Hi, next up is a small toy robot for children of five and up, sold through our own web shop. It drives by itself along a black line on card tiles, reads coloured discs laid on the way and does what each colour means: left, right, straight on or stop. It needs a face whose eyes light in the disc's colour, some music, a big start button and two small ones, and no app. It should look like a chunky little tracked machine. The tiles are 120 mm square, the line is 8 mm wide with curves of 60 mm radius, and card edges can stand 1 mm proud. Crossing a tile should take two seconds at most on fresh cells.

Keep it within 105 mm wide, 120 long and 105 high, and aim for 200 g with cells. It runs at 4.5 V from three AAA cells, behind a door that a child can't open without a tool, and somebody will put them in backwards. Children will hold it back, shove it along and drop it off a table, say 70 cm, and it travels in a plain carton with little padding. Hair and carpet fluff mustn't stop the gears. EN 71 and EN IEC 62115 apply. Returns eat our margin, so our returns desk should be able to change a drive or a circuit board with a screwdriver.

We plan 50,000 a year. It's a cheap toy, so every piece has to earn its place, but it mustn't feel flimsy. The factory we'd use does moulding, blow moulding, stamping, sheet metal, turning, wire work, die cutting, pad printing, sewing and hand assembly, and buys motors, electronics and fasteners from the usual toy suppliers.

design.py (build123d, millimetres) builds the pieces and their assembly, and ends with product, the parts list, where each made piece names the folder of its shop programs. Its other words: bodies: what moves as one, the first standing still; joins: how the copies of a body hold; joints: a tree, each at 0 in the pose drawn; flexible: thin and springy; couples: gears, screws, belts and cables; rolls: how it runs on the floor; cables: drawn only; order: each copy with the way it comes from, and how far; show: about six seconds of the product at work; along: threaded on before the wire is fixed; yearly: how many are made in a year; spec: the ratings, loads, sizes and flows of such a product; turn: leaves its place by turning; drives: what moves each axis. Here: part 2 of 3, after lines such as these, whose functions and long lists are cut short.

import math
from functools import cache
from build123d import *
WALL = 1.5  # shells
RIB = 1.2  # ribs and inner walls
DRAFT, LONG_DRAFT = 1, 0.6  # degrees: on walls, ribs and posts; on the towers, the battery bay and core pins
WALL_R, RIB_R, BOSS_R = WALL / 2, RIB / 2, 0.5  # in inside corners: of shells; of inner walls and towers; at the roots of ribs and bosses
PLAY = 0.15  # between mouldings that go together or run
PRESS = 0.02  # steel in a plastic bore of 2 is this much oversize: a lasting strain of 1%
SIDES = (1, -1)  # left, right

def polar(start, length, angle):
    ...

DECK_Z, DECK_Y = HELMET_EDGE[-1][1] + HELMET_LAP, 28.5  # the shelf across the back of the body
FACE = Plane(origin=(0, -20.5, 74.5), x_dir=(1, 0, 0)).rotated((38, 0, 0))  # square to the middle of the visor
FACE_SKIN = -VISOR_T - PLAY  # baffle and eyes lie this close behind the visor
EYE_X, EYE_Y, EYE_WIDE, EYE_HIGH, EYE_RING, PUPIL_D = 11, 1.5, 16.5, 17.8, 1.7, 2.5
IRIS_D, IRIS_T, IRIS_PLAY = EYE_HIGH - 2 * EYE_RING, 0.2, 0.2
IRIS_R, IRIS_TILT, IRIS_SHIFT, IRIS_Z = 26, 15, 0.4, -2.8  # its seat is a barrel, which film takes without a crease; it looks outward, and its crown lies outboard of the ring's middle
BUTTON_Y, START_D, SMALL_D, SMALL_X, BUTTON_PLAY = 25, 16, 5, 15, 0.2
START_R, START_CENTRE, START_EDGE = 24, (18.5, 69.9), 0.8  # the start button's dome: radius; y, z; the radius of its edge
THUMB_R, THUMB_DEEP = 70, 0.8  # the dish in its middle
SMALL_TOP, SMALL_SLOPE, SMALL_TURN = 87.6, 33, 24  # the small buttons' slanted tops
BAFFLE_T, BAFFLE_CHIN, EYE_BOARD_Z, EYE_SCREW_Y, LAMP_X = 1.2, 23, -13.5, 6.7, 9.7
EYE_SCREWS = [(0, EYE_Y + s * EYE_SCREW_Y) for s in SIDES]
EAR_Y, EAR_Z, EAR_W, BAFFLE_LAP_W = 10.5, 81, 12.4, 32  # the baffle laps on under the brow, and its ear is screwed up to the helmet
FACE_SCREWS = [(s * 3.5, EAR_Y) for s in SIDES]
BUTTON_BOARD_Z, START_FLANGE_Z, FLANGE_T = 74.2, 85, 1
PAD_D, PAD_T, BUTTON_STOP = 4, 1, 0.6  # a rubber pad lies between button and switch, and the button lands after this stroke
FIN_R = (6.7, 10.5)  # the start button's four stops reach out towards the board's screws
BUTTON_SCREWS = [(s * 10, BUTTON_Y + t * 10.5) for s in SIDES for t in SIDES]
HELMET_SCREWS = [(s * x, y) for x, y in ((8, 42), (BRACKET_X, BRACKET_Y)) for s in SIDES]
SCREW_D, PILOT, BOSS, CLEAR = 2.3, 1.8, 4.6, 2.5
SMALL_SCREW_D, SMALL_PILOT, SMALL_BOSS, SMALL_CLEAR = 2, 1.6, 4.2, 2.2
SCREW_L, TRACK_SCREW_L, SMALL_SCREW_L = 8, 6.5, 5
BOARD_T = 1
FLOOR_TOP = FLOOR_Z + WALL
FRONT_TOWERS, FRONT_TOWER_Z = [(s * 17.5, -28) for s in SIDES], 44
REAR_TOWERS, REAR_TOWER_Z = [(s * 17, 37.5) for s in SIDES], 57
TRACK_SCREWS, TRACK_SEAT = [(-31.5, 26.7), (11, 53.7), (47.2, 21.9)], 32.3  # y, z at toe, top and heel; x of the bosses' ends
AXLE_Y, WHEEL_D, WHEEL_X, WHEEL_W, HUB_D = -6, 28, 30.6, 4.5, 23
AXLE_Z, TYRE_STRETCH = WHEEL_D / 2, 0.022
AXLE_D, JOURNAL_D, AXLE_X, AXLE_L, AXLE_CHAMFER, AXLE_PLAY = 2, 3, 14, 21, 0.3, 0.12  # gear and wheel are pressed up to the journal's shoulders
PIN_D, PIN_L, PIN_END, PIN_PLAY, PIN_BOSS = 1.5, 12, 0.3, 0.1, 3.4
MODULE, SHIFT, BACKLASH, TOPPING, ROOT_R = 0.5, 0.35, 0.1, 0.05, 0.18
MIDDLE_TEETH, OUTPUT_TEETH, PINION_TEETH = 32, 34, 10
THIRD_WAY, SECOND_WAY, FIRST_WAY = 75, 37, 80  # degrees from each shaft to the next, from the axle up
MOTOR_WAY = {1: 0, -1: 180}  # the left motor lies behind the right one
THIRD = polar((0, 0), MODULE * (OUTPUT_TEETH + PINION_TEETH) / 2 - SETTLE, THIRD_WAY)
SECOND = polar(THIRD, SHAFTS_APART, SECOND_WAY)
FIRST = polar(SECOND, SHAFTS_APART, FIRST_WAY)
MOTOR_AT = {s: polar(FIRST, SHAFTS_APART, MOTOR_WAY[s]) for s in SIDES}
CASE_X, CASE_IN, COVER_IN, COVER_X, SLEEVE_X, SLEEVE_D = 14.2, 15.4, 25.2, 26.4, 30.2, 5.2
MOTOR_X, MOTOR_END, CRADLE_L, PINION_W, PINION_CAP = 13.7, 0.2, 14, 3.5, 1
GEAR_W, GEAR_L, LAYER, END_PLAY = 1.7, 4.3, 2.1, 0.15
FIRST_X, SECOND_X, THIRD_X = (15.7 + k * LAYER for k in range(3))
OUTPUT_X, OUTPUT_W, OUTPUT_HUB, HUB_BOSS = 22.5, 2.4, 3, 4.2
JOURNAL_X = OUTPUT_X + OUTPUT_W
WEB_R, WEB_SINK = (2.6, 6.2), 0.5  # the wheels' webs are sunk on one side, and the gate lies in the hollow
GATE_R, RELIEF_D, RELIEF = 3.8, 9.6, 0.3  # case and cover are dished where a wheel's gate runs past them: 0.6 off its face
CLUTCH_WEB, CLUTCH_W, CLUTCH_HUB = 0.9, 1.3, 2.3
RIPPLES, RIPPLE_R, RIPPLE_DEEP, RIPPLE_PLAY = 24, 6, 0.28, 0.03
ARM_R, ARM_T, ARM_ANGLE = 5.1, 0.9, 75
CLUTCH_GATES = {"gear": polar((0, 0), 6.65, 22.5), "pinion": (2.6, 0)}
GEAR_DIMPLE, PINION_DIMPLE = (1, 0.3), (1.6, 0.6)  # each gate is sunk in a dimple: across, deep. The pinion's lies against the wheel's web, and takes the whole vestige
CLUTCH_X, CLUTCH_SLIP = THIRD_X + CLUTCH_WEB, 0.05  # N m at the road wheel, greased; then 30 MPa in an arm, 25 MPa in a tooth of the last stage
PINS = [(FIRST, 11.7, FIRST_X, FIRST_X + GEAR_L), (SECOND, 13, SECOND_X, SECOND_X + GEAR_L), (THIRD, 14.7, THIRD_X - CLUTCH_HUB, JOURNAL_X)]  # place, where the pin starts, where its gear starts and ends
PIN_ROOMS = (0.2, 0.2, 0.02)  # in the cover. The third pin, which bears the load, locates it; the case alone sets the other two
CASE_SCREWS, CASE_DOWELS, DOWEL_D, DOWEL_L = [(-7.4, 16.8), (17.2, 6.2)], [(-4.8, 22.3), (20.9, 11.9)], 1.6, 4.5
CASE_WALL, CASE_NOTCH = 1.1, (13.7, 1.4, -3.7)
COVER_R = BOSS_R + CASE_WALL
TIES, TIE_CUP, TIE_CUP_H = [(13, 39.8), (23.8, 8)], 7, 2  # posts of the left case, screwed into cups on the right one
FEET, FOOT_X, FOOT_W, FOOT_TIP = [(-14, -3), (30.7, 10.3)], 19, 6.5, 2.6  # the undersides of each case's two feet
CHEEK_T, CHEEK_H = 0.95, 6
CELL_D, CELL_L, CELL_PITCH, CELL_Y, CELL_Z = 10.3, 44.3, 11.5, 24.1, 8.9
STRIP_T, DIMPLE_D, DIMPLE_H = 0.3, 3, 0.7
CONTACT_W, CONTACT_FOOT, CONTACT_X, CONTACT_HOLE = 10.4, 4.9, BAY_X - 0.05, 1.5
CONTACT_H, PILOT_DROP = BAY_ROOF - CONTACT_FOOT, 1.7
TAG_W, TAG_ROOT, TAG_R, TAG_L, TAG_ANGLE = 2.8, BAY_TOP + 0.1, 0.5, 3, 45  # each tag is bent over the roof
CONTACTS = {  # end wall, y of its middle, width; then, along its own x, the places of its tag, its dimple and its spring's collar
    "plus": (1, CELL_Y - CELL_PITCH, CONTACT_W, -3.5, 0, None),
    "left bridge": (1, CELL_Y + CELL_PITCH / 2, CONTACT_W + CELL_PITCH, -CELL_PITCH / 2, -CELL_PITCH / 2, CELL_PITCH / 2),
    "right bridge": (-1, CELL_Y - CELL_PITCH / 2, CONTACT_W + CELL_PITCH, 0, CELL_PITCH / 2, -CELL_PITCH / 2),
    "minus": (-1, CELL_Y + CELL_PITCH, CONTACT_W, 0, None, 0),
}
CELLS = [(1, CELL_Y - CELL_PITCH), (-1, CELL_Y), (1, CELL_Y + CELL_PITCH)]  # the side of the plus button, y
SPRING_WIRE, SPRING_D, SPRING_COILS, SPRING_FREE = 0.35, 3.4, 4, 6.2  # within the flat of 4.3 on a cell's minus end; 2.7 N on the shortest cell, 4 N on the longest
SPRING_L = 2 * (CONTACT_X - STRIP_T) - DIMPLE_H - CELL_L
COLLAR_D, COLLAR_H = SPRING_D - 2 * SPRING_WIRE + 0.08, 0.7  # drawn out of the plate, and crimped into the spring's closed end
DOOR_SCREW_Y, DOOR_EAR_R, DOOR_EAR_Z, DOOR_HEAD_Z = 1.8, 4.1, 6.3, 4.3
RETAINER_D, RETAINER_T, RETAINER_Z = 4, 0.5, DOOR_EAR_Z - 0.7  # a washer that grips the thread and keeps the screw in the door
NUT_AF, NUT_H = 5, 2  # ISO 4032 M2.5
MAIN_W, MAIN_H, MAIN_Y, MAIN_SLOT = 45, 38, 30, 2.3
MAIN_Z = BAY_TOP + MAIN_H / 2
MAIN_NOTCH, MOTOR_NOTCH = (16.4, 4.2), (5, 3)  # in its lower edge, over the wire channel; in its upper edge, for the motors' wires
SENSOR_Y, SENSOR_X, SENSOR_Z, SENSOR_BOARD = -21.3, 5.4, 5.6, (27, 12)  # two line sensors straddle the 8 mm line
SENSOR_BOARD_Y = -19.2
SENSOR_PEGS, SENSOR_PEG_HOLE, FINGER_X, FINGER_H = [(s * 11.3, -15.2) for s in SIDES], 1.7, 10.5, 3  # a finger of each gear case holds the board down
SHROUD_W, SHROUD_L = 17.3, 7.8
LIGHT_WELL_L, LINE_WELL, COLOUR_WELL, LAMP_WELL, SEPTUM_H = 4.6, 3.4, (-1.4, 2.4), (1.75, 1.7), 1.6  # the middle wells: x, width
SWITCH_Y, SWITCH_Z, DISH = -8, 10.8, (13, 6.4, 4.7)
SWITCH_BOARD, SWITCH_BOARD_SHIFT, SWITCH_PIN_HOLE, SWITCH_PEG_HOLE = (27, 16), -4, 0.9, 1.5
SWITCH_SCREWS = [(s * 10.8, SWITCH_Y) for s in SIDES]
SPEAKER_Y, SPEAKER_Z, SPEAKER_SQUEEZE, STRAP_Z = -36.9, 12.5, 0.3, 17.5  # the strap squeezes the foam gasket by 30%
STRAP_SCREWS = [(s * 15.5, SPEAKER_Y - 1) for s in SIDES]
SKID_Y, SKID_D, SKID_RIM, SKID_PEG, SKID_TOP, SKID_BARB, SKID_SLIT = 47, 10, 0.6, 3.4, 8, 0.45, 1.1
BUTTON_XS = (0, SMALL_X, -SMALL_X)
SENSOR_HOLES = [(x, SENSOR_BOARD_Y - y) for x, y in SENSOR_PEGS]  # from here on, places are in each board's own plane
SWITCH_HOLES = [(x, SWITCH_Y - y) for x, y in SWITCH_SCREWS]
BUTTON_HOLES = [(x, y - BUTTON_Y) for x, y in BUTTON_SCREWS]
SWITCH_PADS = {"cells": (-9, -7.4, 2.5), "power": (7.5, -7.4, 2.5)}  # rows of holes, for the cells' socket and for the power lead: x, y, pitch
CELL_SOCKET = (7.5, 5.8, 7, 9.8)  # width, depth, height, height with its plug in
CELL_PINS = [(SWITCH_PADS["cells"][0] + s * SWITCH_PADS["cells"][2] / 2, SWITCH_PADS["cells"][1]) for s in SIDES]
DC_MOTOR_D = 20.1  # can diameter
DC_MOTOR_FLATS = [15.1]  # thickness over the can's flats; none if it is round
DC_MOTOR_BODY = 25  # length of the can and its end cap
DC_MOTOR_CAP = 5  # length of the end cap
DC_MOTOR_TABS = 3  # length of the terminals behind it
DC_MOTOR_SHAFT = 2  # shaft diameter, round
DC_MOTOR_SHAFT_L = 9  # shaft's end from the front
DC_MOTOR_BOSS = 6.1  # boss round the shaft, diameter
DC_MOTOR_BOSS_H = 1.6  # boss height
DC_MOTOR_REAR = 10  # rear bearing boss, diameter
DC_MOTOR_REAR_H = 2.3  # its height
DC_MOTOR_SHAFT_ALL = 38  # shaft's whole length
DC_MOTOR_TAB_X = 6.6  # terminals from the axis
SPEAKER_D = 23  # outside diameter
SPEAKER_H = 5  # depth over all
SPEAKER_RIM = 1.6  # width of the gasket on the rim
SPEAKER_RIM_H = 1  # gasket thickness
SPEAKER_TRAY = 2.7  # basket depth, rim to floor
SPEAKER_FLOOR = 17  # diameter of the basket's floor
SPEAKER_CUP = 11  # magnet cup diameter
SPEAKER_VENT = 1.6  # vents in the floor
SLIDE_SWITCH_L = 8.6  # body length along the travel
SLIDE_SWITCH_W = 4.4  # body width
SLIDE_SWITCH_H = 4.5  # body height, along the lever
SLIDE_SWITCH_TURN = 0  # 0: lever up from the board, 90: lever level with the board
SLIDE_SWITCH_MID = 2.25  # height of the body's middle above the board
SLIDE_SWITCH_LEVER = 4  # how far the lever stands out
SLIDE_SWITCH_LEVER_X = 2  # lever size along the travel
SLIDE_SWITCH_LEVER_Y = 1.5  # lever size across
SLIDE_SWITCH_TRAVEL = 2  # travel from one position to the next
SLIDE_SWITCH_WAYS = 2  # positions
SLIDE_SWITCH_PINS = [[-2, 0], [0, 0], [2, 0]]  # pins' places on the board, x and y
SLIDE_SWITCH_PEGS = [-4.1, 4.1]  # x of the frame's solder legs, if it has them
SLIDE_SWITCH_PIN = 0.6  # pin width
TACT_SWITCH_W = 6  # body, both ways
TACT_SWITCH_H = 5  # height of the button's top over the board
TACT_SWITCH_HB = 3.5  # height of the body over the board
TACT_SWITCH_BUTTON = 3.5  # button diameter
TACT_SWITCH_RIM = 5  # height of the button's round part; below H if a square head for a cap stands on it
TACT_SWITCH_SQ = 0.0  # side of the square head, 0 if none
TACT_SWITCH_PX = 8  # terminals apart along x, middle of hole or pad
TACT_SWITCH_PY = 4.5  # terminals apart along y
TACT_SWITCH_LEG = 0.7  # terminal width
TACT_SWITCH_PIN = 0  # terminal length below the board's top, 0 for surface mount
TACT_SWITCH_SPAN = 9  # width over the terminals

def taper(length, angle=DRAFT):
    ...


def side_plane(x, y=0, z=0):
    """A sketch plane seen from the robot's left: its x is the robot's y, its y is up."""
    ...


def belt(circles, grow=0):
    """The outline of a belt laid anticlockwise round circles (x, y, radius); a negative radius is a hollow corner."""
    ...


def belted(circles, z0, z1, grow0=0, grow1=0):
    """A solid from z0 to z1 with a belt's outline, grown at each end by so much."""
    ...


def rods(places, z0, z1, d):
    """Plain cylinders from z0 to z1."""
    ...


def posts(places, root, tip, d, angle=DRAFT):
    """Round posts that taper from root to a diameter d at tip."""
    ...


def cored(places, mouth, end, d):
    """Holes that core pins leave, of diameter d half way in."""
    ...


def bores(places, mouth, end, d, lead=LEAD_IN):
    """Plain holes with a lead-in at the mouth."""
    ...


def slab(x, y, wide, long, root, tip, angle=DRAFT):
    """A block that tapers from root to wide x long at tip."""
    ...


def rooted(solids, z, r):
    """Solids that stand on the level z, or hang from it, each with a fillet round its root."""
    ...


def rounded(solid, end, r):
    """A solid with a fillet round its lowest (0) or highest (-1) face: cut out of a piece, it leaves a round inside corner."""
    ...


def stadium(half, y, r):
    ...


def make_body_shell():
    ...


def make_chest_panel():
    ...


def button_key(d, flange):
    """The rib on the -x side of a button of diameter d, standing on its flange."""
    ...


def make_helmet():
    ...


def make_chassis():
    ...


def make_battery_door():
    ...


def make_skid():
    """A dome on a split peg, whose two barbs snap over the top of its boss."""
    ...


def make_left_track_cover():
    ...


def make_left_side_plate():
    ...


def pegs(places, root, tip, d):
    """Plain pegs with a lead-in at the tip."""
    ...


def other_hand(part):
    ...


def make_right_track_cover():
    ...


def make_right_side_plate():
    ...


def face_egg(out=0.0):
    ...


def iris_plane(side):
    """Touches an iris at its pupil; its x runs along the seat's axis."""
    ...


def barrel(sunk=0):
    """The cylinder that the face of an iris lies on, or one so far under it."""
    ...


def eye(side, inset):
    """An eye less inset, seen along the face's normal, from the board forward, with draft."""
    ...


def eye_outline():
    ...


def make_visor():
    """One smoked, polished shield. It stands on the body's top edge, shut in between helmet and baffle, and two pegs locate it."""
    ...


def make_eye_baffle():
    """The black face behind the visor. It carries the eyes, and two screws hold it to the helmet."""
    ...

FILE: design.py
def make_eye_lens():
    """A milky cup over each eye's lamps: its white wall mixes their light, which leaves straight through the thin front."""
    with BuildPart() as lens:
        add(belted(eye_outline(), EYE_BOARD_Z, EYE_BOARD_Z + RIB, BOSS_R, BOSS_R - taper(RIB, 2 * DRAFT)))
        for s in SIDES:
            add(eye(s, 0) & face_egg(FACE_SKIN))
            fillet(lens.edges(Select.NEW).filter_by_position(Axis.Z, EYE_BOARD_Z + RIB / 2, EYE_BOARD_Z + 2 * RIB), BOSS_R)
            add(rounded(eye(s, RIB) & iris_plane(s) * barrel(IRIS_T + 1), -1, RIB_R), mode=Mode.SUBTRACT)
            with BuildSketch(Plane((s * (EYE_X + IRIS_SHIFT / 2), EYE_Y, 0))):  # the seat of the iris
                Ellipse(IRIS_D / 2 * math.cos(math.radians(IRIS_TILT)) + IRIS_PLAY, IRIS_D / 2 + IRIS_PLAY)
            add(extrude(amount=EYE_BOARD_Z, mode=Mode.PRIVATE) - iris_plane(s) * barrel(IRIS_T), mode=Mode.SUBTRACT)
        add(rods(EYE_SCREWS, EYE_BOARD_Z, EYE_BOARD_Z + RIB, CLEAR), mode=Mode.SUBTRACT)
    return lens.part


def make_iris():
    """A disc of self-adhesive black film as it lies on its seat. It leaves the ring and the pupil to shine."""
    with BuildPart() as iris:
        with BuildSketch():
            Ellipse(IRIS_D / 2, IRIS_R * math.sin(IRIS_D / 2 / IRIS_R))
            Circle(PUPIL_D / 2, mode=Mode.SUBTRACT)
        extrude(amount=IRIS_D / 4, both=True)
        add(barrel() - barrel(IRIS_T), mode=Mode.INTERSECT)
    return iris.part


def make_start_button():
    """About the middle of its stem's end."""
    flange, centre, here = START_FLANGE_Z - BUTTON_Z, (0, START_CENTRE[0] - BUTTON_Y, START_CENTRE[1] - BUTTON_Z), [(0, 0)]
    way = Vector(0, -centre[1], math.sqrt(START_R**2 - centre[1] ** 2)) / START_R  # from the dome's centre to the middle of the button
    ball = lambda at, r: Pos(*at) * Rot(90, 0, 0) * Solid.make_sphere(r)
    dome = lambda inset: ball(centre, START_R - inset) - ball(Vector(centre) + way * (START_R - THUMB_DEEP + THUMB_R), THUMB_R + inset)
    with BuildPart() as button:
        add(posts(here, flange - FLANGE_T, 16, START_D - 0.25))
        add(ball(centre, START_R), mode=Mode.INTERSECT)
        fillet(button.faces().filter_by(GeomType.SPHERE).edges(), START_EDGE)
        add(dome(0), mode=Mode.INTERSECT)
        add(rods(here, flange - FLANGE_T, flange, START_D + 2.4))
        add(button_key(START_D, flange))
        add(posts(here, flange - FLANGE_T, 16, START_D - 0.25 - 2 * RIB)[0] & dome(WALL), mode=Mode.SUBTRACT)
        add(posts(here, 16, 0, PAD_D)[0] & dome(WALL / 2))
        add(cored(here, 0, 10.3, 1.9), mode=Mode.SUBTRACT)
        fin = slab(sum(FIN_R) / 2 + 0.2, 0, FIN_R[1] - FIN_R[0] - 0.4, 1, flange - FLANGE_T, BUTTON_BOARD_Z + BUTTON_STOP - BUTTON_Z)
        add([Rot(0, 0, 45 + 90 * k) * fin for k in range(4)])
    return button.part


def make_small_button():
    """About the middle of the seat of its pad; the top slopes down towards +x. Its skirt lands on the switch's housing."""
    top, here = SMALL_TOP - BUTTON_Z, [(0, 0)]
    skirt = BUTTON_BOARD_Z + TACT_SWITCH_HB + 0.2 + BUTTON_STOP - BUTTON_Z
    with BuildPart() as button:
        add(rods(here, skirt, FLANGE_T, SMALL_D + 2) + posts(here, FLANGE_T, top + 3, SMALL_D - 0.2))
        split(bisect_by=Plane((0, 0, top)).rotated((0, SMALL_SLOPE, 0)), keep=Keep.BOTTOM)
        fillet(button.faces().sort_by(Axis.Z)[-1].edges(), 0.4)
        add(button_key(SMALL_D, FLANGE_T))
        add(cored(here, 0, top - 2.2, 2) + bores(here, skirt, 0, PAD_D + 0.6), mode=Mode.SUBTRACT)
    return button.part


# Drive


def tip_radius(teeth, shift):
    return MODULE * (teeth / 2 + 1 + shift)


def gear_outline(teeth, shift):
    """Involute teeth of 20 degrees, with one tooth on +x."""
    pitch, pressure = MODULE * teeth / 2, math.radians(20)
    base, root = pitch * math.cos(pressure), pitch + MODULE * (shift - 1.25)
    tip = tip_radius(teeth, shift) - TOPPING * (shift > 0)  # pinions are topped, to keep a land
    involute = lambda angle: math.tan(angle) - angle
    half = lambda r: (MODULE * (math.pi / 2 + 2 * shift * math.tan(pressure)) - BACKLASH / 2) / (2 * pitch) + involute(pressure) - involute(math.acos(min(1, base / r)))
    start = max(base, root)
    radii = (start, (start + tip) / 2, tip)
    edges = []
    for k in range(teeth):
        at = lambda r, angle: Vector(r * math.cos(angle + math.tau * k / teeth), r * math.sin(angle + math.tau * k / teeth))
        edges += [Edge.make_three_point_arc(*(at(r, s * half(r)) for r in radii)) for s in SIDES]
        edges.append(Edge.make_line(at(tip, -half(tip)), at(tip, half(tip))))
        edges.append(Edge.make_line(at(root, half(root)), at(root, math.tau / teeth - half(root))))
        if root < base:
            edges += [Edge.make_line(at(root, s * half(base)), at(base, s * half(base))) for s in SIDES]
    outline = Face(Wire(edges))
    return outline.fillet_2d(ROOT_R, [corner for corner in outline.vertices() if math.hypot(corner.X, corner.Y) < root + 0.01])


def sunk_web(face, floor):
    """The ring-shaped hollow in a wheel's face."""
    return posts([(0, 0)], face, floor, 2 * WEB_R[1], 20)[0] - posts([(0, 0)], floor, face, 2 * WEB_R[0], 20)[0]


def make_middle_gear():
    with BuildPart() as gear:
        extrude(gear_outline(MIDDLE_TEETH, -SHIFT), GEAR_W, dir=(0, 0, 1))
        extrude(gear_outline(PINION_TEETH, SHIFT), GEAR_L, dir=(0, 0, 1))
        add([sunk_web(0, WEB_SINK), *bores([(0, 0)], 0, GEAR_L, PIN_D + PIN_PLAY)], mode=Mode.SUBTRACT)
    return gear.part


def ripple(k, less=0):
    """The clutch's kth corner: hollows are even, crests odd."""
    return polar((0, 0), RIPPLE_R + (-1) ** k * RIPPLE_DEEP / 2 - less, 180 * k / RIPPLES)


def make_clutch_gear():
    wide = CLUTCH_WEB + CLUTCH_W
    with BuildPart() as gear:
        extrude(gear_outline(MIDDLE_TEETH, -SHIFT), wide, dir=(0, 0, 1))
        with BuildSketch(Plane.XY.offset(CLUTCH_WEB)):
            Polygon(*[ripple(k) for k in range(2 * RIPPLES)], align=None)
        extrude(amount=CLUTCH_W, mode=Mode.SUBTRACT)
        add(posts([(0, 0)], 0, -CLUTCH_HUB, PIN_BOSS))
        add(bores([(0, 0)], -CLUTCH_HUB, CLUTCH_WEB, PIN_D + PIN_PLAY) + rods([CLUTCH_GATES["gear"]], wide - GEAR_DIMPLE[1], wide, GEAR_DIMPLE[0]), mode=Mode.SUBTRACT)
    return gear.part


def make_clutch_pinion():
    """Two spokes each carry a pair of curved arms, so that it slips alike both ways."""
    long, nose, half = JOURNAL_X - CLUTCH_X, ARM_ANGLE * RIPPLES // 180, 180 / RIPPLES
    with BuildPart() as pinion:
        with BuildSketch():
            with BuildLine() as arms:
                CenterArc((0, 0), ARM_R, 0, ARM_ANGLE + half)
            trace(arms.wire(), ARM_T)
            Polygon(polar((0, 0), ARM_R, ARM_ANGLE - half), *[ripple(nose + k, RIPPLE_PLAY) for k in (-1, 0, 1)], polar((0, 0), ARM_R, ARM_ANGLE + half), align=None)
            add(Face(belt([(0, 0, tip_radius(PINION_TEETH, SHIFT)), (ARM_R - ARM_T / 2, 0, 0.8)])))
            mirror(about=Plane.XZ)
            mirror(about=Plane.YZ)
        extrude(amount=CLUTCH_W)
        extrude(gear_outline(PINION_TEETH, SHIFT), long, dir=(0, 0, 1))
        add(bores([(0, 0)], 0, long, PIN_D + PIN_PLAY) + rods([CLUTCH_GATES["pinion"]], 0, PINION_DIMPLE[1], PINION_DIMPLE[0]), mode=Mode.SUBTRACT)
    return pinion.part


def make_motor_pinion():
    """Pressed on until the shaft's end meets the bottom of its bore; the shaft's knurl is drawn plain"""
    deep = MOTOR_X + DC_MOTOR_SHAFT_L - FIRST_X
    with BuildPart() as pinion:
        extrude(gear_outline(PINION_TEETH, SHIFT), PINION_W, dir=(0, 0, 1))
        add(posts([(0, 0)], PINION_W, deep + PINION_CAP, DC_MOTOR_SHAFT + 1.9, LONG_DRAFT))
        add(bores([(0, 0)], 0, deep, DC_MOTOR_SHAFT - PRESS), mode=Mode.SUBTRACT)
    return pinion.part


def make_output_gear():
    with BuildPart() as gear:
        extrude(gear_outline(OUTPUT_TEETH, -SHIFT), OUTPUT_W, dir=(0, 0, 1))
        add(posts([(0, 0)], 0, -OUTPUT_HUB, HUB_BOSS))
        add([sunk_web(OUTPUT_W, OUTPUT_W - WEB_SINK), *bores([(0, 0)], OUTPUT_W, -OUTPUT_HUB, AXLE_D - PRESS)], mode=Mode.SUBTRACT)
    return gear.part


def make_axle():
    """Knurled under the gear and under the wheel. Its inner end stands out of the case, for the anvil that backs it while the wheel is pressed on."""
    with BuildPart() as axle:
        Cylinder(AXLE_D / 2, AXLE_L, align=(Align.CENTER, Align.CENTER, Align.MIN))
        chamfer(axle.edges().filter_by(GeomType.CIRCLE), AXLE_CHAMFER)
        add(rods([(0, 0)], JOURNAL_X - AXLE_X, WHEEL_X - AXLE_X, JOURNAL_D))
    return axle.part


def make_wheel_hub():
    rim, middle, bore, boss = HUB_D / 2, WHEEL_W / 2, (AXLE_D - PRESS) / 2, HUB_BOSS / 2 + 0.3
    half = [(bore, 0), (bore, middle - 0.3), (bore + 0.2, middle), (boss, middle), (boss + 0.1, 0.6), (rim - 1.3, 0.6), (rim - 1.2, middle), (rim, middle), (rim, 0.9), (rim + 0.5, 0.4), (rim + 0.5, 0)]
    with BuildPart() as hub:  # the ridge round its middle keeps the tyre on
        with BuildSketch(Plane.XZ):
            Polygon(*half[1:-1], *[(r, -z) for r, z in half[-2:0:-1]], align=None)
        revolve(axis=Axis.Z)
    return hub.part


def make_tyre():
    rim, middle, tread = HUB_D / 2 * (1 - TYRE_STRETCH), WHEEL_W / 2, WHEEL_D / 2
    half = [(rim + 0.55, 0.45), (rim, 1), (rim, middle), (tread - 0.6, middle), (tread, middle - 0.6)]
    with BuildPart() as tyre:
        with BuildSketch(Plane.XZ):
            Polygon(*half, *[(r, -z) for r, z in half[::-1]], align=None)
        revolve(axis=Axis.Z)
        with PolarLocations(tread, 30):  # ribbed tread
            Cylinder(0.45, WHEEL_W, mode=Mode.SUBTRACT)
    return tyre.part


def gear_chamber():
    room = lambda place, teeth: (*place, tip_radius(teeth, -SHIFT) + 0.45)
    return [room((0, 0), OUTPUT_TEETH), CASE_NOTCH, room(SECOND, MIDDLE_TEETH), (*MOTOR_AT[1], 3.6), room(FIRST, MIDDLE_TEETH), (*MOTOR_AT[-1], 3.6)]


def gate_relief(place, face, way):
    """A shallow dish in the wall that a wheel's gate runs past."""
    return posts([place], face, face + way * RELIEF, RELIEF_D, 60)


def motor_can(place, z0, z1, grow0, grow1):
    """The motor's flat-sided outline, its flats upright, grown at each end by so much."""
    def outline(z, grow):
        with BuildSketch(Plane((*place, z))) as can:
            Circle(DC_MOTOR_D / 2 + grow)
            Rectangle(DC_MOTOR_FLATS[0] + 2 * grow, 2 * DC_MOTOR_D, mode=Mode.INTERSECT)
            fillet(can.vertices(), RIB_R + grow)
        return can.sketch.wire()

    return Solid.make_loft([outline(z0, grow0), outline(z1, grow1)], ruled=True)


def case_foot(y, z):
    """A forked foot between two cheeks."""
    tip, slope = FOOT_X + FOOT_TIP, math.degrees(math.atan2(CHEEK_H - WALL, FOOT_X + FOOT_TIP - CASE_IN))
    with BuildPart() as foot:
        add(slab(y, z + CHEEK_H / 2, FOOT_W, CHEEK_H - 2 * taper(FOOT_TIP), CASE_IN, tip))
        add(slab(y, z + WALL + taper(FOOT_X - CASE_IN) + CHEEK_H / 2, FOOT_W - 2 * CHEEK_T - 0.1, CHEEK_H, tip, CASE_IN), mode=Mode.SUBTRACT)
        split(bisect_by=Plane((y, z + WALL + 0.3, tip), z_dir=(0, *polar((0, 0), 1, slope))), keep=Keep.BOTTOM)
        with BuildSketch(Plane((y, z - 0.5, FOOT_X), x_dir=(1, 0, 0), z_dir=(0, 1, 0))):
            add(Face(belt([(0, 0, CLEAR / 2), (0, -4, CLEAR / 2 + 0.1)])))
        extrude(amount=WALL + 1, dir=(0, 1, 0), mode=Mode.SUBTRACT)
    return foot.part

def gear_case(side):
    """The inboard half of a gear case, as for the left side, with the cradle at that side's motor."""
    own, other, axle = MOTOR_AT[side], MOTOR_AT[-side], [(0, 0)]
    (front_y, front_z), (rear_y, rear_z) = FEET
    finger, corner = SENSOR_Z + BOARD_T + 0.05 - AXLE_Z, FOOT_W / 2 - 1.5  # the finger's underside; the plate's corners, from the middle of a foot
    shoulders = {s: (MOTOR_AT[s][0] + s * 4.5, MOTOR_AT[s][1] + 7, 5.3) for s in SIDES}
    outline = [(front_y - corner, finger + 1.5, 1.8), (0, 0, gear_chamber()[0][2] + CASE_WALL), (*CASE_NOTCH[:2], CASE_NOTCH[2] + CASE_WALL), (*CASE_SCREWS[1], 2.5), (*TIES[1], TIE_CUP / 2 + 0.2)]
    outline += [(rear_y + corner, rear_z + 0.8, 1.8), (rear_y + corner, rear_z + CHEEK_H, 1.8), shoulders[1], (*TIES[0], TIE_CUP / 2 + 0.2), shoulders[-1], (front_y - corner, front_z + CHEEK_H, 1.8)]
    mouth, thrust, can = CASE_X - CRADLE_L, OUTPUT_X - OUTPUT_HUB - END_PLAY, (DC_MOTOR_FLATS[0] / 2, DC_MOTOR_D / 2)
    with BuildPart() as case:
        add(belted(outline, CASE_X, CASE_IN))
        add(rooted([motor_can(own, CASE_X, mouth, 1.45, 1.3)], CASE_X, RIB_R))
        add(gate_relief(FIRST, CASE_IN, -1), mode=Mode.SUBTRACT)
        for place, pin, gear, _ in PINS:
            add(posts([place], CASE_IN - RELIEF, gear - END_PLAY, PIN_BOSS) + posts([place], CASE_X, pin - 1, PIN_BOSS))
        add([rounded(motor_can(own, MOTOR_X, mouth, 0.1, 0.25), -1, RIB_R), motor_can(own, mouth + 1, mouth, 0.2, 0.6)], mode=Mode.SUBTRACT)
        add(pegs([polar(own, can[k % 2] + 0.5 - PRESS, 90 * k) for k in range(4)], MOTOR_X, MOTOR_X - 6, 1))  # crush ribs grip the can
        add(bores([own], MOTOR_X, CASE_IN, DC_MOTOR_BOSS + PLAY), mode=Mode.SUBTRACT)
        add([slab(other[0] + s * (DC_MOTOR_REAR / 2 + 1), other[1], RIB, 9, CASE_X, DC_MOTOR_BODY - MOTOR_X + MOTOR_END) for s in SIDES])  # stops behind the other side's motor
        add(rods([(other[0], other[1] + s * DC_MOTOR_TAB_X) for s in SIDES], CASE_X, CASE_X + 0.5, 3) + rods([other], CASE_X, CASE_IN, DC_MOTOR_SHAFT + 1), mode=Mode.SUBTRACT)  # room for its terminals and its shaft
        add(rooted(posts(axle, CASE_IN, thrust, HUB_BOSS), CASE_IN, BOSS_R))
        add(bores(axle, thrust, thrust - 2.5, AXLE_D + AXLE_PLAY) + posts(axle, CASE_X, thrust - 2.5, AXLE_D + 0.3), mode=Mode.SUBTRACT)  # a short bearing, relieved behind
        for place, pin, gear, _ in PINS:
            add(bores([place], gear - END_PLAY, pin, PIN_D - PRESS), mode=Mode.SUBTRACT)
        add(rods(CASE_DOWELS, CASE_IN, CASE_IN + DOWEL_L / 2, DOWEL_D) + posts(CASE_DOWELS, CASE_IN + DOWEL_L / 2, CASE_IN + DOWEL_L, DOWEL_D - 2 * taper(DOWEL_L / 2, 6), 6))  # their tapered ends find the cover before the pins do
        add(rods(CASE_SCREWS, CASE_X, CASE_IN, CLEAR), mode=Mode.SUBTRACT)
        if side > 0:  # the ties are cored from both ends
            add(rooted(posts(TIES, CASE_X, -CASE_X, BOSS, LONG_DRAFT), CASE_X, RIB_R))
            add(cored(TIES, -CASE_X, SCREW_L - CASE_X, PILOT) + cored(TIES, CASE_IN, SCREW_L + 1 - CASE_X, CLEAR + 0.2), mode=Mode.SUBTRACT)
        else:
            add(posts(TIES, CASE_X, CASE_X - TIE_CUP_H, TIE_CUP))
            add(bores(TIES, CASE_X - TIE_CUP_H, CASE_X, BOSS + PLAY, 0.5) + rods(TIES, CASE_X, CASE_IN, CLEAR), mode=Mode.SUBTRACT)
        add([case_foot(*place) for place in FEET])
        add(slab(front_y, finger + FINGER_H / 2, RIB, FINGER_H - 2 * taper(CASE_X - FINGER_X), CASE_X, FINGER_X))
    return case.part


def make_left_gear_case():
    return gear_case(1)


def make_right_gear_case():
    return other_hand(gear_case(-1))


def make_left_gear_cover():
    lean, axle = taper(COVER_X - CASE_IN, LONG_DRAFT), [(0, 0)]
    with BuildPart() as cover:
        add(belted(gear_chamber(), CASE_IN, COVER_X, CASE_WALL, CASE_WALL - lean))
        fillet(cover.edges().group_by(Axis.Z)[-1], COVER_R)
        add(posts(CASE_SCREWS, CASE_IN, CASE_IN + SCREW_L + 1, BOSS - 0.2) + posts(CASE_DOWELS, CASE_IN, CASE_IN + DOWEL_L + 1.5, DOWEL_D + 2))
        add([rounded(belted(gear_chamber(), CASE_IN, COVER_IN, 0, -lean), -1, BOSS_R), *gate_relief(axle[0], COVER_IN, 1)], mode=Mode.SUBTRACT)
        add(rooted(posts(axle, COVER_X, SLEEVE_X, SLEEVE_D), COVER_X, RIB_R) + posts(axle, COVER_IN + RELIEF, JOURNAL_X + END_PLAY, 2 * WEB_R[0]))  # sleeve and thrust ring
        add(posts([THIRD], COVER_X, PINS[2][1] + PIN_L + PIN_END + 0.8, PIN_BOSS + 0.3))
        add(bores(axle, JOURNAL_X + END_PLAY, SLEEVE_X, JOURNAL_D + AXLE_PLAY), mode=Mode.SUBTRACT)
        for (place, pin, _, end), room in zip(PINS, PIN_ROOMS):
            boss = posts([place], COVER_IN, end + END_PLAY, PIN_BOSS)
            add(boss if place == THIRD else rooted(boss, COVER_IN, BOSS_R))
            add(bores([place], end + END_PLAY, pin + PIN_L + PIN_END, PIN_D + room, 0.4), mode=Mode.SUBTRACT)
        add(cored(CASE_SCREWS, CASE_IN, CASE_IN + SCREW_L, PILOT) + bores(CASE_DOWELS, CASE_IN, CASE_IN + DOWEL_L + 0.5, DOWEL_D + PLAY), mode=Mode.SUBTRACT)
    return cover.part


def make_right_gear_cover():
    return other_hand(make_left_gear_cover())


# Contacts, boards and their holders


def tag_length(angle):
    """Of a tag's bend and free end, along the middle of the strip."""
    return math.radians(angle) * (TAG_R + STRIP_T / 2) + TAG_L


def contact(name, angle=TAG_ANGLE):
    """A plate with its foot on y = 0. A dimple meets a cell's plus button; the tag, bent back by angle once it is through the roof, holds the plate in."""
    _, _, wide, tag, dimple, collar = CONTACTS[name]
    with BuildPart() as piece:
        with BuildSketch():
            Rectangle(wide, CONTACT_H, align=(Align.CENTER, Align.MIN))
            with Locations((0, CONTACT_H - PILOT_DROP)):
                Circle(CONTACT_HOLE / 2, mode=Mode.SUBTRACT)  # pilot hole
        extrude(amount=STRIP_T)
        with BuildSketch(side_plane(tag)):
            with BuildLine() as path:
                end = Line((CONTACT_H, STRIP_T / 2), (TAG_ROOT - CONTACT_FOOT, STRIP_T / 2))
                if angle:
                    end = JernArc(end @ 1, (1, 0), TAG_R + STRIP_T / 2, -angle)
                PolarLine(end @ 1, tag_length(TAG_ANGLE - angle), -angle)
            trace(path.wire(), STRIP_T)
        extrude(amount=TAG_W / 2, both=True)
        if dimple is not None:
            at = [(dimple, CELL_Z - CONTACT_FOOT)]
            add(posts(at, STRIP_T, STRIP_T + DIMPLE_H, DIMPLE_D, 45))
            add(posts(at, 0, DIMPLE_H, DIMPLE_D, 45), mode=Mode.SUBTRACT)
        if collar is not None:
            at = [(collar, CELL_Z - CONTACT_FOOT)]
            add(rods(at, STRIP_T, STRIP_T + COLLAR_H, COLLAR_D))
            add(rods(at, 0, STRIP_T + COLLAR_H, COLLAR_D - STRIP_T), mode=Mode.SUBTRACT)
    return piece.part


def make_left_bridge_contact():
    return contact("left bridge")


def make_right_bridge_contact():
    return contact("right bridge")


def make_plus_contact():
    return contact("plus")


def make_minus_contact():
    return contact("minus")


def make_cell_spring():
    with BuildPart() as spring:
        Cylinder(SPRING_D / 2, SPRING_L, align=(Align.CENTER, Align.CENTER, Align.MIN))
        Hole(SPRING_D / 2 - SPRING_WIRE)
    return spring.part


def bare_board(outline, holes):
    with BuildPart() as board:
        extrude(outline, BOARD_T, dir=(0, 0, 1))
        for places, d in holes:
            add(rods(places, 0, BOARD_T, d), mode=Mode.SUBTRACT)
    return board.part


def rounded_plate(wide, long):
    return Face(belt([(s * (wide / 2 - 1), t * (long / 2 - 1), 1) for s, t in ((1, -1), (1, 1), (-1, 1), (-1, -1))]))


def make_main_board():
    with BuildSketch() as outline:
        Rectangle(MAIN_W, MAIN_H)
        for s, (wide, deep) in zip(SIDES, (MOTOR_NOTCH, MAIN_NOTCH)):
            with Locations((0, s * MAIN_H / 2)):
                Rectangle(wide, 2 * deep, mode=Mode.SUBTRACT)
        fillet(outline.vertices(), 1)
    return bare_board(outline.sketch, [])


def make_sensor_board():
    return bare_board(rounded_plate(*SENSOR_BOARD), [(SENSOR_HOLES, SENSOR_PEG_HOLE)])


def make_switch_board():
    holes = [(SWITCH_HOLES, SMALL_CLEAR), ([*SLIDE_SWITCH_PINS, *CELL_PINS], SWITCH_PIN_HOLE), ([(x, 0) for x in SLIDE_SWITCH_PEGS], SWITCH_PEG_HOLE)]
    return bare_board(Pos(0, SWITCH_BOARD_SHIFT) * rounded_plate(*SWITCH_BOARD), holes)


def make_eye_board():
    return bare_board(Face(belt(eye_outline())), [(EYE_SCREWS, CLEAR)])


def make_button_board():
    corners = [(x, y - BUTTON_Y, 3) for x, y in BUTTON_SCREWS]
    outline = [(SMALL_X - 1, 0, 7), corners[0], corners[2], (1 - SMALL_X, 0, 7), corners[3], corners[1]]
    return bare_board(Face(belt(outline)), [(BUTTON_HOLES, SMALL_CLEAR)])


def make_sensor_shroud():
    """About the middle of its face on the sensor board, pointing along +z. Lamp and colour sensor have a well each, and share the opening beyond."""
    deep = SENSOR_Z - FLOOR_TOP
    with BuildPart() as shroud:
        with BuildSketch():
            RectangleRounded(SHROUD_W + 0.2, SHROUD_L + 0.2, 1.2)
        extrude(amount=deep, taper=1)
        with BuildSketch(Plane.XY.offset(deep)):
            RectangleRounded(SHROUD_W - 1, SHROUD_L - 1, 0.8)
        extrude(amount=WALL - 0.2, taper=1)
        add([slab(x, 0, w, LIGHT_WELL_L, 0, deep + WALL) for x, w in ((-SENSOR_X, LINE_WELL), (SENSOR_X, LINE_WELL))], mode=Mode.SUBTRACT)
        add([slab(x, 0, w, LIGHT_WELL_L, 0, SEPTUM_H) for x, w in (COLOUR_WELL, LAMP_WELL)], mode=Mode.SUBTRACT)
        add(slab(0, 0, 2 * LAMP_WELL[0] + LAMP_WELL[1], LIGHT_WELL_L, deep + WALL, SEPTUM_H), mode=Mode.SUBTRACT)
    return shroud.part


def make_speaker_strap():
    """About the middle of its underside; two feet press on the speaker's rim."""
    ends = [(x, 0) for x, _ in STRAP_SCREWS]
    with BuildPart() as strap:
        add(belted(stadium(ends[0][0], 0, 3), 0, WALL))
        add([slab(s * (SPEAKER_D / 2 - 1), 0, 1, 3.5, 0, SPEAKER_Z - SPEAKER_SQUEEZE + SPEAKER_RIM_H + 0.5 - STRAP_Z, 1) for s in SIDES])
        add(rods(ends, 0, WALL, CLEAR), mode=Mode.SUBTRACT)
    return strap.part


# Bought parts


def pan_screw(d, length, head, high, point):
    with BuildPart() as screw:
        with BuildSketch(Plane.XZ):
            with BuildLine():
                Polyline((0, high), (0, -length), (d / 2 - point[0], -length), (d / 2, point[1] - length), (d / 2, 0), (head / 2, 0), (head / 2, high / 2))
                TangentArc((head / 2, high / 2), (head / 3, high), tangent=(0, 1))
                Line((head / 3, high), (0, high))
            make_face()
        revolve(axis=Axis.Z)
        add([slab(0, 0, a, b, high, high * 0.35, 12) for a, b in ((d * 0.9, d * 0.15), (d * 0.15, d * 0.9))], mode=Mode.SUBTRACT)  # cross recess
    return screw.part


def make_tapping_screw(d, length):
    return pan_screw(d, length, 1.9 * d, 0.83 * d, (0.4 * d, 0.8 * d))


def make_door_screw():
    return pan_screw(2.5, 6, 5, 2.1, (0.3, 0.3))


def make_door_nut():
    with BuildPart() as nut:
        with BuildSketch():
            RegularPolygon(NUT_AF / 2, 6, major_radius=False)
            Circle(1.25, mode=Mode.SUBTRACT)
        extrude(amount=NUT_H)
    return nut.part


def make_retaining_washer():
    with BuildPart() as washer:
        Cylinder(RETAINER_D / 2, RETAINER_T, align=(Align.CENTER, Align.CENTER, Align.MIN))
        Hole(1.25)
    return washer.part


def make_gear_pin():
    with BuildPart() as pin:
        Cylinder(PIN_D / 2, PIN_L, align=(Align.CENTER, Align.CENTER, Align.MIN))
        chamfer(pin.edges().filter_by(GeomType.CIRCLE), 0.15)
    return pin.part


def make_cell():
    with BuildPart() as cell:
        Cylinder(CELL_D / 2, CELL_L - 1.2, align=(Align.CENTER, Align.CENTER, Align.MIN))
        chamfer(cell.edges().filter_by(GeomType.CIRCLE), 0.4)
        Cylinder(1.85, CELL_L, align=(Align.CENTER, Align.CENTER, Align.MIN))
    return cell.part


def dc_motor_helper(width, top, length):
    with BuildSketch(Plane.XY.offset(top)) as outline:
        Circle(width / 2)
        for flats in DC_MOTOR_FLATS:
            Rectangle(width + 1, flats + width - DC_MOTOR_D, mode=Mode.INTERSECT)
    return extrude(outline.sketch, -length)


def make_dc_motor_motor():
    top = Align.CENTER, Align.CENTER, Align.MAX
    with BuildPart() as motor:
        add(dc_motor_helper(DC_MOTOR_D, 0, DC_MOTOR_BODY - DC_MOTOR_CAP))
        fillet(motor.faces().sort_by(Axis.Z)[-1].edges(), 0.9)  # the can is drawn from sheet
        add(dc_motor_helper(DC_MOTOR_D - 1, DC_MOTOR_CAP - DC_MOTOR_BODY, DC_MOTOR_CAP))  # plastic end cap
        Cylinder(DC_MOTOR_BOSS / 2, DC_MOTOR_BOSS_H, align=(Align.CENTER, Align.CENTER, Align.MIN))
        with Locations((0, 0, -DC_MOTOR_BODY)):
            Cylinder(DC_MOTOR_REAR / 2, DC_MOTOR_REAR_H, align=top)  # rear bearing
        with Locations((-DC_MOTOR_TAB_X, 0, -DC_MOTOR_BODY), (DC_MOTOR_TAB_X, 0, -DC_MOTOR_BODY)):
            Box(0.4, 2, DC_MOTOR_TABS, align=top)  # terminals
        Hole(DC_MOTOR_SHAFT / 2 + 0.02)
    return motor.part


def make_dc_motor_shaft():
    with BuildPart() as shaft:
        with Locations((0, 0, DC_MOTOR_SHAFT_L)):
            Cylinder(DC_MOTOR_SHAFT / 2, DC_MOTOR_SHAFT_ALL, align=(Align.CENTER, Align.CENTER, Align.MAX))
        chamfer(shaft.edges().filter_by(GeomType.CIRCLE), 0.2)
    return shaft.part


def make_cell_socket():
    """Drawn with its plug in, to keep the room that both take."""
    wide, deep, high, plugged = CELL_SOCKET
    with BuildPart() as socket:
        add(slab(0, 0, wide, deep, 0, high, 0))
        add(slab(0, 0, wide - 1, deep - 1, high - 1, plugged, 0))
        add(rods([(s * SWITCH_PADS["cells"][2] / 2, 0) for s in SIDES], -3.4, 1, 0.7))
    return socket.part


def make_button_pad():
    with BuildPart() as pad:
        Cone(PAD_D / 2 - 0.3, PAD_D / 2, PAD_T, align=(Align.CENTER, Align.CENTER, Align.MAX))
    return pad.part


def make_speaker_basket():
    a, b, g = SPEAKER_D / 2 - SPEAKER_RIM - 0.8, SPEAKER_FLOOR / 2, -SPEAKER_RIM_H
    with BuildPart() as basket:
        with BuildSketch(Plane.XZ):  # 0.5 mm sheet, pressed to a tray with a flat rim
            with BuildLine():
                Polyline((0, -SPEAKER_TRAY), (b, -SPEAKER_TRAY), (a, g), (SPEAKER_D / 2, g), (SPEAKER_D / 2, g - 0.5), (a + 0.5, g - 0.5), (b + 0.4, -SPEAKER_TRAY - 0.5), (0, -SPEAKER_TRAY - 0.5), close=True)
            make_face()
        revolve(axis=Axis.Z)
        with PolarLocations((SPEAKER_CUP + SPEAKER_FLOOR) / 4, 6):
            Cylinder(SPEAKER_VENT / 2, 100, mode=Mode.SUBTRACT)
        with Locations((0, 0, -SPEAKER_H)):
            Cylinder(SPEAKER_CUP / 2, SPEAKER_H - SPEAKER_TRAY, align=(Align.CENTER, Align.CENTER, Align.MIN))  # the magnet in its cup
        fillet(basket.edges().group_by(Axis.Z)[0], 0.5)
    return basket.part


def make_speaker_cone():
    a, g, c = SPEAKER_D / 2 - SPEAKER_RIM, -SPEAKER_RIM_H, SPEAKER_CUP * 0.36
    roll, low = 0.07 * SPEAKER_D, -SPEAKER_TRAY + 0.6
    with BuildPart() as cone:
        with BuildSketch(Plane.XZ):  # rim, roll, cone and dome: one curve drawn twice, 0.25 mm apart
            with BuildLine():
                for up in (0, 0.25):
                    Line((a - 0.02, g + up), (a - 0.8, g + up))
                    ThreePointArc((a - 0.8, g + up), (a - 0.8 - roll / 2, g + up + 0.1 * roll), (a - 0.8 - roll, g + up))
                    Line((a - 0.8 - roll, g + up), (c, low + up))
                    ThreePointArc((c, low + up), (c / 2, low + up + 0.19 * c), (0, low + up + 0.25 * c))
                Line((a - 0.02, g), (a - 0.02, g + 0.25))
                Line((0, low + 0.25 * c), (0, low + 0.25 * c + 0.25))
            make_face()
        revolve(axis=Axis.Z)
    return cone.part


def make_speaker_gasket():
    with BuildPart() as gasket:
        Cylinder(SPEAKER_D / 2, SPEAKER_RIM_H, align=(Align.CENTER, Align.CENTER, Align.MAX))
        Cylinder(SPEAKER_D / 2 - SPEAKER_RIM, SPEAKER_RIM_H, align=(Align.CENTER, Align.CENTER, Align.MAX), mode=Mode.SUBTRACT)
    return gasket.part


def make_speaker_terminals():
    wide = (SPEAKER_FLOOR - SPEAKER_CUP) / 2 - 0.6
    with BuildPart() as terminals:
        with Locations((0, -(SPEAKER_FLOOR + SPEAKER_CUP) / 4, -SPEAKER_TRAY - 0.5)):
            Box(SPEAKER_CUP * 0.38, wide, 0.6, align=(Align.CENTER, Align.CENTER, Align.MAX))
        with Locations((-SPEAKER_CUP * 0.1, -(SPEAKER_FLOOR + SPEAKER_CUP) / 4, -SPEAKER_TRAY - 1.1), (SPEAKER_CUP * 0.1, -(SPEAKER_FLOOR + SPEAKER_CUP) / 4, -SPEAKER_TRAY - 1.1)):
            Cylinder(min(wide, SPEAKER_CUP * 0.2) * 0.4, 0.2, align=(Align.CENTER, Align.CENTER, Align.MAX))  # solder
    return terminals.part


def make_slide_switch_body():
    run = SLIDE_SWITCH_TRAVEL * (SLIDE_SWITCH_WAYS - 1)
    with BuildPart() as body:
        with Locations(Location((0, 0, SLIDE_SWITCH_MID), (SLIDE_SWITCH_TURN, 0, 0))):
            Box(SLIDE_SWITCH_L - 0.4, SLIDE_SWITCH_W - 0.4, SLIDE_SWITCH_H)  # base
            with Locations((0, 0, 0.4)):
                Box(SLIDE_SWITCH_L, SLIDE_SWITCH_W, SLIDE_SWITCH_H - 0.8)  # steel frame folded round it
            with Locations((0, 0, SLIDE_SWITCH_H / 2)):
                Box(SLIDE_SWITCH_LEVER_X + run + 0.2, SLIDE_SWITCH_LEVER_Y + 0.2, 2, mode=Mode.SUBTRACT)
        with Locations(*[(x, y, -1.2) for x, y in SLIDE_SWITCH_PINS]):
            Box(SLIDE_SWITCH_PIN, 0.4, 4)
        for x in SLIDE_SWITCH_PEGS:
            with Locations((x, 0, -1)):
                Box(0.3, 1.1, 4)
    return body.part


def make_slide_switch_lever():
    with BuildPart() as lever:
        with Locations(Location((-SLIDE_SWITCH_TRAVEL * (SLIDE_SWITCH_WAYS - 1) / 2, 0, SLIDE_SWITCH_MID), (SLIDE_SWITCH_TURN, 0, 0))):
            with Locations((0, 0, SLIDE_SWITCH_H / 2 - 0.95)):
                Box(SLIDE_SWITCH_LEVER_X, SLIDE_SWITCH_LEVER_Y, SLIDE_SWITCH_LEVER + 0.95, align=(Align.CENTER, Align.CENTER, Align.MIN))
    return lever.part


def make_tact_switch_body():
    side, pin = TACT_SWITCH_W / 2, TACT_SWITCH_PX / 2
    leg = [(side - 0.3, 1), (side - 0.3, 1.3), (side + 0.7, 1.3), (side + 0.7, 0.3), (TACT_SWITCH_SPAN / 2, 0.3), (TACT_SWITCH_SPAN / 2, 0), (side + 0.4, 0), (side + 0.4, 1)]
    if TACT_SWITCH_PIN:  # kinked, so that it holds in the board until it is soldered
        leg = [(side - 0.3, 1), (side - 0.3, 1.3), (pin + 0.15, 1.3), (pin + 0.15, 0), (TACT_SWITCH_SPAN / 2, -1), (pin + 0.15, -2), (pin + 0.1, -TACT_SWITCH_PIN),
               (pin - 0.1, -TACT_SWITCH_PIN), (pin - 0.15, -2), (TACT_SWITCH_SPAN / 2 - 0.3, -1), (pin - 0.15, 0), (pin - 0.15, 1)]
    with BuildPart() as body:
        with Locations((0, 0, (TACT_SWITCH_HB - 0.4) / 2)):
            Box(TACT_SWITCH_W, TACT_SWITCH_W, TACT_SWITCH_HB - 0.4)
        with Locations((0, 0, TACT_SWITCH_HB - 0.2)):
            Box(TACT_SWITCH_W - 0.3, TACT_SWITCH_W - 0.3, 0.4)  # the steel cover
        with Locations(*[(s * 0.38 * TACT_SWITCH_W, t * 0.38 * TACT_SWITCH_W, TACT_SWITCH_HB + 0.1) for s in (-1, 1) for t in (-1, 1)]):
            Cylinder(0.07 * TACT_SWITCH_W, 0.2)  # the pegs that rivet it on
        with Locations((0, 0, TACT_SWITCH_HB)):
            Cylinder(TACT_SWITCH_BUTTON / 2 + 0.1, 2.6, mode=Mode.SUBTRACT)
        for y in (-TACT_SWITCH_PY / 2, TACT_SWITCH_PY / 2):
            with BuildSketch(Plane.XZ.offset(y)):
                with BuildLine():
                    Polyline(*leg, close=True)
                make_face()
                mirror(about=Plane.YZ)
            extrude(amount=TACT_SWITCH_LEG / 2, both=True)
    return body.part


def make_tact_switch_button():
    with BuildPart() as button:
        with Locations((0, 0, TACT_SWITCH_HB - 0.8)):
            Cylinder(TACT_SWITCH_BUTTON / 2, TACT_SWITCH_RIM - TACT_SWITCH_HB + 0.8, align=(Align.CENTER, Align.CENTER, Align.MIN))
        chamfer(button.faces().sort_by(Axis.Z)[-1].edges(), 0.15)
        if TACT_SWITCH_SQ:
            with Locations((0, 0, (TACT_SWITCH_RIM + TACT_SWITCH_H) / 2)):
                Box(TACT_SWITCH_SQ, TACT_SWITCH_SQ, TACT_SWITCH_H - TACT_SWITCH_RIM)  # a cap presses onto it
    return button.part


# Places

BESIDE = side_plane(0).location
DRIVE = side_plane(0, AXLE_Y, AXLE_Z).location
EYE_BOARD = FACE.location * Pos(0, 0, EYE_BOARD_Z - BOARD_T)
BUTTON_BOARD = Pos(0, BUTTON_Y, BUTTON_BOARD_Z - BOARD_T)
MAIN_BOARD = Plane((0, MAIN_Y, MAIN_Z), x_dir=(-1, 0, 0), z_dir=(0, 1, 0)).location
SENSOR_BOARD_AT = Location((0, SENSOR_BOARD_Y, SENSOR_Z + BOARD_T), (180, 0, 0))
SWITCH_BOARD_AT = Location((0, SWITCH_Y, SWITCH_Z + BOARD_T), (180, 0, 0))
SLIDE_SWITCH = SWITCH_BOARD_AT * Pos(0, 0, BOARD_T)
SPEAKER = Location((0, SPEAKER_Y, SPEAKER_Z - SPEAKER_SQUEEZE), (180, 0, 0))
TACT_SWITCHES = [Location((x, BUTTON_Y, BUTTON_BOARD_Z), (0, 0, 90)) for x in BUTTON_XS]
BUTTON_Z = BUTTON_BOARD_Z + TACT_SWITCH_H + PAD_T
START_AT = Pos(0, BUTTON_Y, BUTTON_Z)
SMALL_AT = [Location((s * SMALL_X, BUTTON_Y, BUTTON_Z), (0, 0, 90 - s * (90 - SMALL_TURN))) for s in SIDES]


def on_shaft(side, place, x, turn=0):
    """On a drive shaft, with z pointing outboard and the first tooth turned up from the robot's y."""
    return Plane((side * x, AXLE_Y + place[0], AXLE_Z + place[1]), x_dir=(0, *polar((0, 0), 1, turn)), z_dir=(side, 0, 0)).location


def in_mesh(turn, teeth, way, mate_teeth):
    """The turn of a gear that lies in the direction way from one that is turned by turn."""
    return way + 180 - (180 - teeth * (way - turn)) / mate_teeth


THIRD_TURN = in_mesh(0, OUTPUT_TEETH, THIRD_WAY, PINION_TEETH)
SECOND_TURN = in_mesh(THIRD_TURN, MIDDLE_TEETH, SECOND_WAY, PINION_TEETH)
FIRST_TURN = in_mesh(SECOND_TURN, MIDDLE_TEETH, FIRST_WAY, PINION_TEETH)


def on_bay_end(name):
    side, y, *_ = CONTACTS[name]
    return Plane((side * CONTACT_X, y, CONTACT_FOOT), x_dir=(0, -side, 0), z_dir=(-side, 0, 0)).location


def in_bay(side, y):
    """At the foot of a cell's spring, pointing to the side of its plus button."""
    return Plane((-side * (CONTACT_X - STRIP_T), y, CELL_Z), x_dir=(0, 1, 0), z_dir=(side, 0, 0)).location


def from_below(x, y, z):
    return Location((x, y, z), (180, 0, 0))


if __name__ == "__main__":
    screw, small_screw = make_tapping_screw(SCREW_D, SCREW_L), make_tapping_screw(SMALL_SCREW_D, SMALL_SCREW_L)
    track_screw, iris, pad = make_tapping_screw(SCREW_D, TRACK_SCREW_L), make_iris(), make_button_pad()
    motor, motor_shaft, pinion, pin = make_dc_motor_motor(), make_dc_motor_shaft(), make_motor_pinion(), make_gear_pin()
    middle_gear, clutch_gear, clutch_pinion, output_gear = make_middle_gear(), make_clutch_gear(), make_clutch_pinion(), make_output_gear()
    axle, hub, tyre, cell, spring = make_axle(), make_wheel_hub(), make_tyre(), make_cell(), make_cell_spring()
    tact_switch, plunger, small_button = make_tact_switch_body(), make_tact_switch_button(), make_small_button()
    assembly = Compound(children=[
        Pos() * make_chassis(),  # Chassis-1
        Pos() * make_body_shell(),  # Body shell-1
        Pos() * make_chest_panel(),  # Chest panel-1
        Pos() * make_helmet(),  # Helmet-1
        FACE.location * make_visor(),  # Visor-1
        FACE.location * make_eye_lens(),  # Eye lens-1
        *[FACE.location * iris_plane(s).location * iris for s in SIDES],  # Iris
        FACE.location * make_eye_baffle(),  # Eye baffle-1
        EYE_BOARD * make_eye_board(),  # Eye board-1
        BUTTON_BOARD * make_button_board(),  # Button board-1
        *[place * tact_switch for place in TACT_SWITCHES],  # Tactile switch
        *[place * plunger for place in TACT_SWITCHES],  # Tactile switch plunger
        START_AT * make_start_button(),  # Start button-1
        *[place * small_button for place in SMALL_AT],  # Small button
        *[place * pad for place in (START_AT, *SMALL_AT)],  # Button pad
        *[from_below(x, y, BUTTON_BOARD_Z - BOARD_T) * small_screw for x, y in BUTTON_SCREWS],  # Board screw
        *[from_below(x, y, DECK_Z - WALL) * screw for x, y in HELMET_SCREWS],  # Screw
        BESIDE * make_left_track_cover(),  # Left track cover-1
        BESIDE * make_right_track_cover(),  # Right track cover-1
        BESIDE * make_left_side_plate(),  # Left side plate-1
        BESIDE * make_right_side_plate(),  # Right side plate-1
        *[Location((s * (TRACK_SEAT + WALL), y, z), (0, 90 * s, 0)) * track_screw for s in SIDES for y, z in TRACK_SCREWS],  # Track screw
        DRIVE * make_left_gear_case(),  # Left gear case-1
        DRIVE * make_right_gear_case(),  # Right gear case-1
        DRIVE * make_left_gear_cover(),  # Left gear cover-1
        DRIVE * make_right_gear_cover(),  # Right gear cover-1
        *[on_shaft(s, MOTOR_AT[s], MOTOR_X, 90) * motor for s in SIDES],  # Motor
        *[on_shaft(s, MOTOR_AT[s], MOTOR_X, 90) * motor_shaft for s in SIDES],  # Motor shaft
        *[on_shaft(s, MOTOR_AT[s], FIRST_X, in_mesh(FIRST_TURN, MIDDLE_TEETH, MOTOR_WAY[s], PINION_TEETH)) * pinion for s in SIDES],  # Motor pinion
        *[on_shaft(s, place, x) * pin for s in SIDES for place, x, *_ in PINS],  # Gear pin

        *[on_shaft(s, FIRST, FIRST_X, FIRST_TURN) * middle_gear for s in SIDES],  # Middle gear
        *[on_shaft(s, SECOND, SECOND_X, SECOND_TURN) * middle_gear for s in SIDES],  # Middle gear
        *[on_shaft(s, THIRD, THIRD_X, THIRD_TURN) * clutch_gear for s in SIDES],  # Clutch gear
        *[on_shaft(s, THIRD, CLUTCH_X, THIRD_TURN) * clutch_pinion for s in SIDES],  # Clutch pinion
        *[on_shaft(s, (0, 0), OUTPUT_X) * output_gear for s in SIDES],  # Output gear
        *[on_shaft(s, (0, 0), AXLE_X) * axle for s in SIDES],  # Axle
        *[on_shaft(s, (0, 0), WHEEL_X + WHEEL_W / 2) * hub for s in SIDES],  # Wheel hub
        *[on_shaft(s, (0, 0), WHEEL_X + WHEEL_W / 2) * tyre for s in SIDES],  # Tyre
        *[on_shaft(s, place, CASE_X) * from_below(0, 0, 0) * screw for s in SIDES for place in CASE_SCREWS],  # Screw
        *[Pos(s * FOOT_X, AXLE_Y + y, AXLE_Z + z + WALL) * screw for s in SIDES for y, z in FEET],  # Screw
        MAIN_BOARD * make_main_board(),  # Main board-1
        from_below(0, SENSOR_Y, SENSOR_Z) * make_sensor_shroud(),  # Sensor shroud-1
        SENSOR_BOARD_AT * make_sensor_board(),  # Sensor board-1
        SWITCH_BOARD_AT * make_switch_board(),  # Switch board-1
        SLIDE_SWITCH * make_slide_switch_body(),  # Slide switch-1
        SLIDE_SWITCH * make_slide_switch_lever(),  # Slide switch lever-1
        SWITCH_BOARD_AT * from_below(*SWITCH_PADS["cells"][:2], 0) * make_cell_socket(),  # Cell socket-1
        *[Pos(x, y, SWITCH_Z + BOARD_T) * small_screw for x, y in SWITCH_SCREWS],  # Board screw
        SPEAKER * make_speaker_basket(),  # Speaker basket-1
        SPEAKER * make_speaker_cone(),  # Speaker cone-1
        SPEAKER * make_speaker_gasket(),  # Speaker gasket-1
        SPEAKER * make_speaker_terminals(),  # Speaker terminals-1
        Pos(0, STRAP_SCREWS[0][1], STRAP_Z) * make_speaker_strap(),  # Speaker strap-1
        *[Pos(x, y, STRAP_Z + WALL) * screw for x, y in STRAP_SCREWS],  # Screw
        *[from_below(x, y, FRONT_TOWER_Z - WALL) * screw for x, y in FRONT_TOWERS],  # Screw
        *[from_below(x, y, REAR_TOWER_Z - WALL) * screw for x, y in REAR_TOWERS],  # Screw
        *[on_shaft(-1, place, CASE_IN) * screw for place in TIES],  # Screw
        *[EYE_BOARD * from_below(x, y, 0) * screw for x, y in EYE_SCREWS],  # Screw
        *[from_below(x, y, EAR_Z - WALL) * screw for x, y in FACE_SCREWS],  # Screw
        Pos(0, SKID_Y, 0) * make_skid(),  # Skid-1
        on_bay_end("plus") * make_plus_contact(),  # Plus contact-1
        on_bay_end("left bridge") * make_left_bridge_contact(),  # Left bridge contact-1
        on_bay_end("right bridge") * make_right_bridge_contact(),  # Right bridge contact-1
        on_bay_end("minus") * make_minus_contact(),  # Minus contact-1
        *[in_bay(s, y) * spring for s, y in CELLS],  # Cell spring
        *[in_bay(s, y) * Pos(0, 0, SPRING_L) * cell for s, y in CELLS],  # Cell
        Pos() * make_battery_door(),  # Battery door-1
        Pos(0, DOOR_SCREW_Y, RETAINER_Z) * make_retaining_washer(),  # Retaining washer-1
        Pos(0, DOOR_SCREW_Y, DOOR_EAR_Z + WALL) * make_door_nut(),  # Door nut-1
        from_below(0, DOOR_SCREW_Y, DOOR_HEAD_Z) * make_door_screw(),  # Door screw-1
    ])


# The product

BLUE, WHITE, BLACK, JET, BROWN, GREY = "#1478cd plastic", "white plastic", "black plastic", "#050506 plastic", "#46342f plastic", "#7d7f82 plastic"
UP, DOWN, BACK, FORWARD = [0, 0, 1], [0, 0, -1], [0, 1, 0], [0, -1, 0]
